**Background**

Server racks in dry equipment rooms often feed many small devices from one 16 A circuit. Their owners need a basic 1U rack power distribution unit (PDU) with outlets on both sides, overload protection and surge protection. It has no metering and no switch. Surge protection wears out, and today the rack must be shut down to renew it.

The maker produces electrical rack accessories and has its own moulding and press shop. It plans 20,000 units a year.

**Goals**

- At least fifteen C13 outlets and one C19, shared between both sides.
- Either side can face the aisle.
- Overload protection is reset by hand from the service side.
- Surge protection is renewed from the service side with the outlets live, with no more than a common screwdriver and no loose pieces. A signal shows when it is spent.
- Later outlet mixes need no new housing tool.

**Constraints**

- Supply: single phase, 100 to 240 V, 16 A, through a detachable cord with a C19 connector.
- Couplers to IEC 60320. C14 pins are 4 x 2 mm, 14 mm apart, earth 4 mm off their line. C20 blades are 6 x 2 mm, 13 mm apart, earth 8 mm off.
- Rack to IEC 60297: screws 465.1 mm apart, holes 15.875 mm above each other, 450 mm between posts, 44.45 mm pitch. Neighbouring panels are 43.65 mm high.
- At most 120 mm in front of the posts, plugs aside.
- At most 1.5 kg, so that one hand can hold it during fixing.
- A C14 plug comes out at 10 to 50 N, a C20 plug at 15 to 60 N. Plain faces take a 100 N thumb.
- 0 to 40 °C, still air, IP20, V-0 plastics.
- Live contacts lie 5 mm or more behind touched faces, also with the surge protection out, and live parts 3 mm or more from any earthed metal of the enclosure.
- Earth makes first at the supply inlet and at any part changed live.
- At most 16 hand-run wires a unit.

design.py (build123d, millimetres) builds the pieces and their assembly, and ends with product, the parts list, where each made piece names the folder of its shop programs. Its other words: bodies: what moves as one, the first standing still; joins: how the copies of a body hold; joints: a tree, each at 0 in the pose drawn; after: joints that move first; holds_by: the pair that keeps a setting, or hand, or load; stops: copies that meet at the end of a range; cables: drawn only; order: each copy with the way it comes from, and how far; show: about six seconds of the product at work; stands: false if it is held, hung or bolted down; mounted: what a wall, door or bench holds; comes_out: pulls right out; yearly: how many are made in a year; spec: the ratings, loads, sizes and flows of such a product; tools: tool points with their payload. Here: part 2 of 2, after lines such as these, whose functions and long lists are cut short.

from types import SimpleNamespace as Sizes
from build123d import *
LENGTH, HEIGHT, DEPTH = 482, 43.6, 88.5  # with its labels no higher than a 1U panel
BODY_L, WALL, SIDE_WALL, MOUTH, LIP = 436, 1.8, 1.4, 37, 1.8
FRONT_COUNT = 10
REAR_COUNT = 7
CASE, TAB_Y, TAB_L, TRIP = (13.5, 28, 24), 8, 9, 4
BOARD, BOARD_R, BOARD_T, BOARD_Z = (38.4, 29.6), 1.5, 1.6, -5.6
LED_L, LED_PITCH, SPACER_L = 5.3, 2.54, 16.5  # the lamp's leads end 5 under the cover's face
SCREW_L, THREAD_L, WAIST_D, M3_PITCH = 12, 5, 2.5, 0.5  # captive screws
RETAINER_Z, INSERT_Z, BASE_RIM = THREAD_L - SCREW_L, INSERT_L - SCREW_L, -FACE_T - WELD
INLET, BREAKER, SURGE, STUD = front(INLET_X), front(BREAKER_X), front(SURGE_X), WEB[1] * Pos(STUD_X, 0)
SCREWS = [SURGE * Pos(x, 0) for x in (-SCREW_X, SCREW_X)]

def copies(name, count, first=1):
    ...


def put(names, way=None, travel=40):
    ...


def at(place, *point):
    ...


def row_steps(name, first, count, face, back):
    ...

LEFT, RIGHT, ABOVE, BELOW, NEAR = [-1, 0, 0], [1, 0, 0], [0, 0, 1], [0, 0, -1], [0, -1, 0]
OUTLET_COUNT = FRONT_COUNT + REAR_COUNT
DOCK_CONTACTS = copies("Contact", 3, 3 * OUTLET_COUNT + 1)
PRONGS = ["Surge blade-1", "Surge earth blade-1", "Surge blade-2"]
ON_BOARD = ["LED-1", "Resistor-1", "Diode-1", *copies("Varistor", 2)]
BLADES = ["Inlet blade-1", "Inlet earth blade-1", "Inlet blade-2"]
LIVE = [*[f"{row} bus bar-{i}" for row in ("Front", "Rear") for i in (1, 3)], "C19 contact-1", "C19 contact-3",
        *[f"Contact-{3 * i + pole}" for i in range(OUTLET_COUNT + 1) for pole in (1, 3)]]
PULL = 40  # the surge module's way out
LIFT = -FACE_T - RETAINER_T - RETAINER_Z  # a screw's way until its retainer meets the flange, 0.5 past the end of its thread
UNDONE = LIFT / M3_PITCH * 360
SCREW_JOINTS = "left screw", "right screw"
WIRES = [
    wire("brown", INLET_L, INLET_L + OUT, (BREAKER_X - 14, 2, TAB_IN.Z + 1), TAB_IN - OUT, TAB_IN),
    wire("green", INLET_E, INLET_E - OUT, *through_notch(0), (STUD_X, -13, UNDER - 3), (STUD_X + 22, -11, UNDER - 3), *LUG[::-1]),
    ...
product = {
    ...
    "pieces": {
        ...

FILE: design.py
        "Varistor": {"bought": "thermally protected varistor 14D471K, 300 V AC, with a 115 C thermal link sleeved on its disc",
                     "finish": "red plastic", "material": "ceramic", "grams": 4.5},
        "Resistor": {"bought": "axial metal film resistor 68 kohm 1 W 350 V", "finish": "red plastic", "material": "ceramic", "grams": 0.2},
        "Diode": {"bought": "axial rectifier diode 1000 V 1 A, sintered glass body", "finish": "black plastic", "material": "ceramic", "grams": 0.3},
        "End screw": {"bought": "TAPPING 3.5x16", "finish": "nickel"},

        "Surge screw": {"bought": "countersunk captive screw M3 x 12, cross recess, thread 5 long, waist grooved for an E-clip", "finish": "nickel", "material": "steel", "grams": 0.5,
                        "threads": [{"male": True, "d": 3, "pitch": M3_PITCH, "from": [0, 0, RETAINER_Z], "to": [0, 0, -SCREW_L]}]},
        "Screw retainer": {"bought": "DIN6799 1.9"},
        "Insert": {"bought": "INSERT M3x4"},
        "Earth stud": {"bought": "STUD M4x8"},
        "Earth washer": {"bought": "toothed lock washer DIN 6798 A 4.3", "finish": "zinc steel", "material": "spring steel", "grams": 0.15},
        "End washer": {"bought": "toothed lock washer DIN 6798 A 3.7", "finish": "nickel", "material": "spring steel", "grams": 0.1},
        "Earth lug": {"bought": "crimp ring terminal DIN 46234 4-6, for M4", "finish": "tin", "material": "copper", "grams": 1.5},
        "Earth nut": {"bought": "ISO4032 M4"},
        "Edge guard": {"bought": "grommet edging for 1.8 mm sheet, 53 mm long", "finish": "black plastic", "material": "PA6 V0", "grams": 0.6},
    },
    "bodies": {
        "frame": ["Body-1"],
        "button": ["Reset button-1"],
        "module": ["Surge cover-1", "Surge base-1", "Surge board-1", *ON_BOARD, *PRONGS],
        "left screw": ["Surge screw-1", "Screw retainer-1"],
        "right screw": ["Surge screw-2", "Screw retainer-2"],
    },
    "joins": [
        ["Earth stud-1", "Body-1", "press"],
        *[[name, "Body-1", "glue"] for name in ("Liner-1", "Liner-2", "Rating label-1", "Notice label-1")],  # self-adhesive
        ["Inlet-1", "Inlet frame-1", "snap"], *[["Inlet-1", name, "overmould"] for name in BLADES],
        *[[f"C13 cover-{i}", f"C13 outlet-{i}", "snap"] for i in range(1, OUTLET_COUNT + 1)], ["C19 cover-1", "C19 outlet-1", "snap"],
        *[[f"Contact-{i + 1}", f"{'Front' if i < 3 * FRONT_COUNT else 'Rear'} bus bar-{i % 3 + 1}", "solder"] for i in range(3 * OUTLET_COUNT)],
        ["Dock cap-1", "Surge dock-1", "weld"], ["Surge base-1", "Surge cover-1", "weld"],  # ultrasonic
        *[[name, "Surge board-1", "solder"] for name in (*PRONGS, *ON_BOARD)],
        *[[f"Insert-{i}", "Surge dock-1", "press"] for i in (1, 2)],  # knurled, and melted in with a hot tip
    ],
    "joints": [
        {"name": "trip", "type": "slide", "on": "frame", "moves": "button", "at": at(BREAKER, 0, 0, 0), "axis": ABOVE,
         "range": [0, TRIP], "holds_by": ["Reset button-1", "Breaker-1"]},
        # A hand carries the module once it is free; at home its screws and the contacts' grip hold it
        {"name": "unplug", "type": "slide", "on": "frame", "moves": "module", "at": at(SURGE, 0, 0, 0), "axis": ABOVE,
         "range": [0, PULL], "comes_out": True, "after": dict.fromkeys(SCREW_JOINTS, UNDONE), "holds_by": "hand"},
        *[{"name": name, "type": "screw", "on": "frame", "moves": name, "at": place.position, "axis": ABOVE, "pitch": M3_PITCH,
           "range": [0, UNDONE], "comes_out": True} for name, place in zip(SCREW_JOINTS, SCREWS)],
    ],
    "stops": [{"joint": "unplug", "at": 0, "between": ["Surge cover-1", "Surge dock-1"]},
              *[{"joint": name, "at": UNDONE, "between": [f"Screw retainer-{i}", "Surge cover-1"]} for i, name in enumerate(SCREW_JOINTS, 1)]],
    "cables": WIRES,
    "order": [
        put("Body-1"), put("Earth stud-1", ABOVE, 60), put("Liner-1", ABOVE, 60), put("Liner-2", BELOW, 60), put("Edge guard-1", LEFT),
        *row_steps("Front", 1, FRONT_COUNT, ABOVE, BELOW), put("@Front row", LEFT, BODY_L + 10),
        *row_steps("Rear", FRONT_COUNT + 1, REAR_COUNT, BELOW, ABOVE), put("@Rear row", LEFT, BODY_L + 10),
        {"group": "C19", "steps": [put("C19 cover-1"), put(copies("C19 contact", 3), BELOW), put("C19 outlet-1", BELOW)]},
        put("@C19", LEFT, 240),
        {"group": "dock", "steps": [put("Dock cap-1"), put(DOCK_CONTACTS, ABOVE), put("Surge dock-1", ABOVE), put(copies("Insert", 2), ABOVE)]},
        put("@dock", LEFT, 150),
        {"group": "breaker", "steps": [put(["Breaker-1", "Reset button-1"]), put("Breaker plate-1", ABOVE), put("Ring nut-1", ABOVE)]},
        put("@breaker", LEFT, 90),
        {"group": "inlet", "steps": [put(BLADES), put("Inlet-1", BELOW), put("Inlet frame-1", BELOW)]},
        put("@inlet", LEFT, 70),
        *[put(name, BELOW, 60) for name in ("Earth washer-1", "Earth lug-1", "Earth washer-2", "Earth nut-1")],
        put("Rear blank-1", LEFT, 200), put("Name plate-1", LEFT),
        *[put(copies(name, count, 1 + count * end), way) for end, way in enumerate((LEFT, RIGHT))
          for name, count in (("End strip", 2), ("End bracket", 1), ("End washer", 4), ("End screw", 4))],
        {"group": "board", "steps": [put("Surge board-1"), put(PRONGS, BELOW), put(ON_BOARD, ABOVE)]},
        {"group": "module", "steps": [put("Surge base-1"), put("@board", ABOVE), put("Surge cover-1", ABOVE),
                                      put(copies("Surge screw", 2), ABOVE), put("Screw retainer-1", LEFT), put("Screw retainer-2", RIGHT)]},
        put("@module", ABOVE), put(["Rating label-1", "Notice label-1"], NEAR, 10),
    ],
    "show": [
        {"light": True, "seconds": 0.8},
        {"move": {"trip": TRIP}, "light": False, "seconds": 0.4},
        {"move": {"trip": 0}, "seconds": 0.4},
        {"light": True, "seconds": 0.4},
        {"move": dict.fromkeys(SCREW_JOINTS, UNDONE), "seconds": 0.8},
        {"move": {"unplug": LIFT}, "light": False, "seconds": 1},
        {"move": {"unplug": 0}, "seconds": 1},
        {"light": True, "seconds": 0.4},
        {"move": dict.fromkeys(SCREW_JOINTS, 0), "seconds": 0.8},
    ],
    "stands": False,
    "mounted": copies("End bracket", 2),
    "spec": {
        "size": [LENGTH, HEIGHT, DEPTH + BOARD_Z + BOARD_T + SPACER_L + LED_L], "grams": 1180, "volts": 230, "ip": 20,
        "watts": 3840,  # passed on to the outlets at 240 V; its own loss is about 5
        "mates": [["End bracket-1", "rack 19 1U"], ["Inlet-1", "C20"], ["C13 outlet-1", "C13"], ["C19 outlet-1", "C19"]],
        "swap": {"pull": ABOVE, "grip": "Surge cover-1", "tools": True, "undo": copies("Surge screw", 2)},
        "amps": {"Front bus bar-1": 16, "Rear bus bar-1": 16, "Inlet blade-1": 16, "C19 contact-1": 16, "Contact-1": 10},
        "live": dict.fromkeys(LIVE, 230),  # blades and breaker tabs are live too, but only while shut in
        "loads": [{"on": "C13 outlet-5", "newtons": 50, "way": ABOVE}, {"on": "C19 outlet-1", "newtons": 60, "way": BELOW},  # plugs pulled
                  {"on": "Inlet-1", "newtons": 60, "way": ABOVE},
                  *[{"on": name, "newtons": 100, "way": BELOW} for name in ("Name plate-1", "Breaker plate-1")]],  # a thumb
    },
}
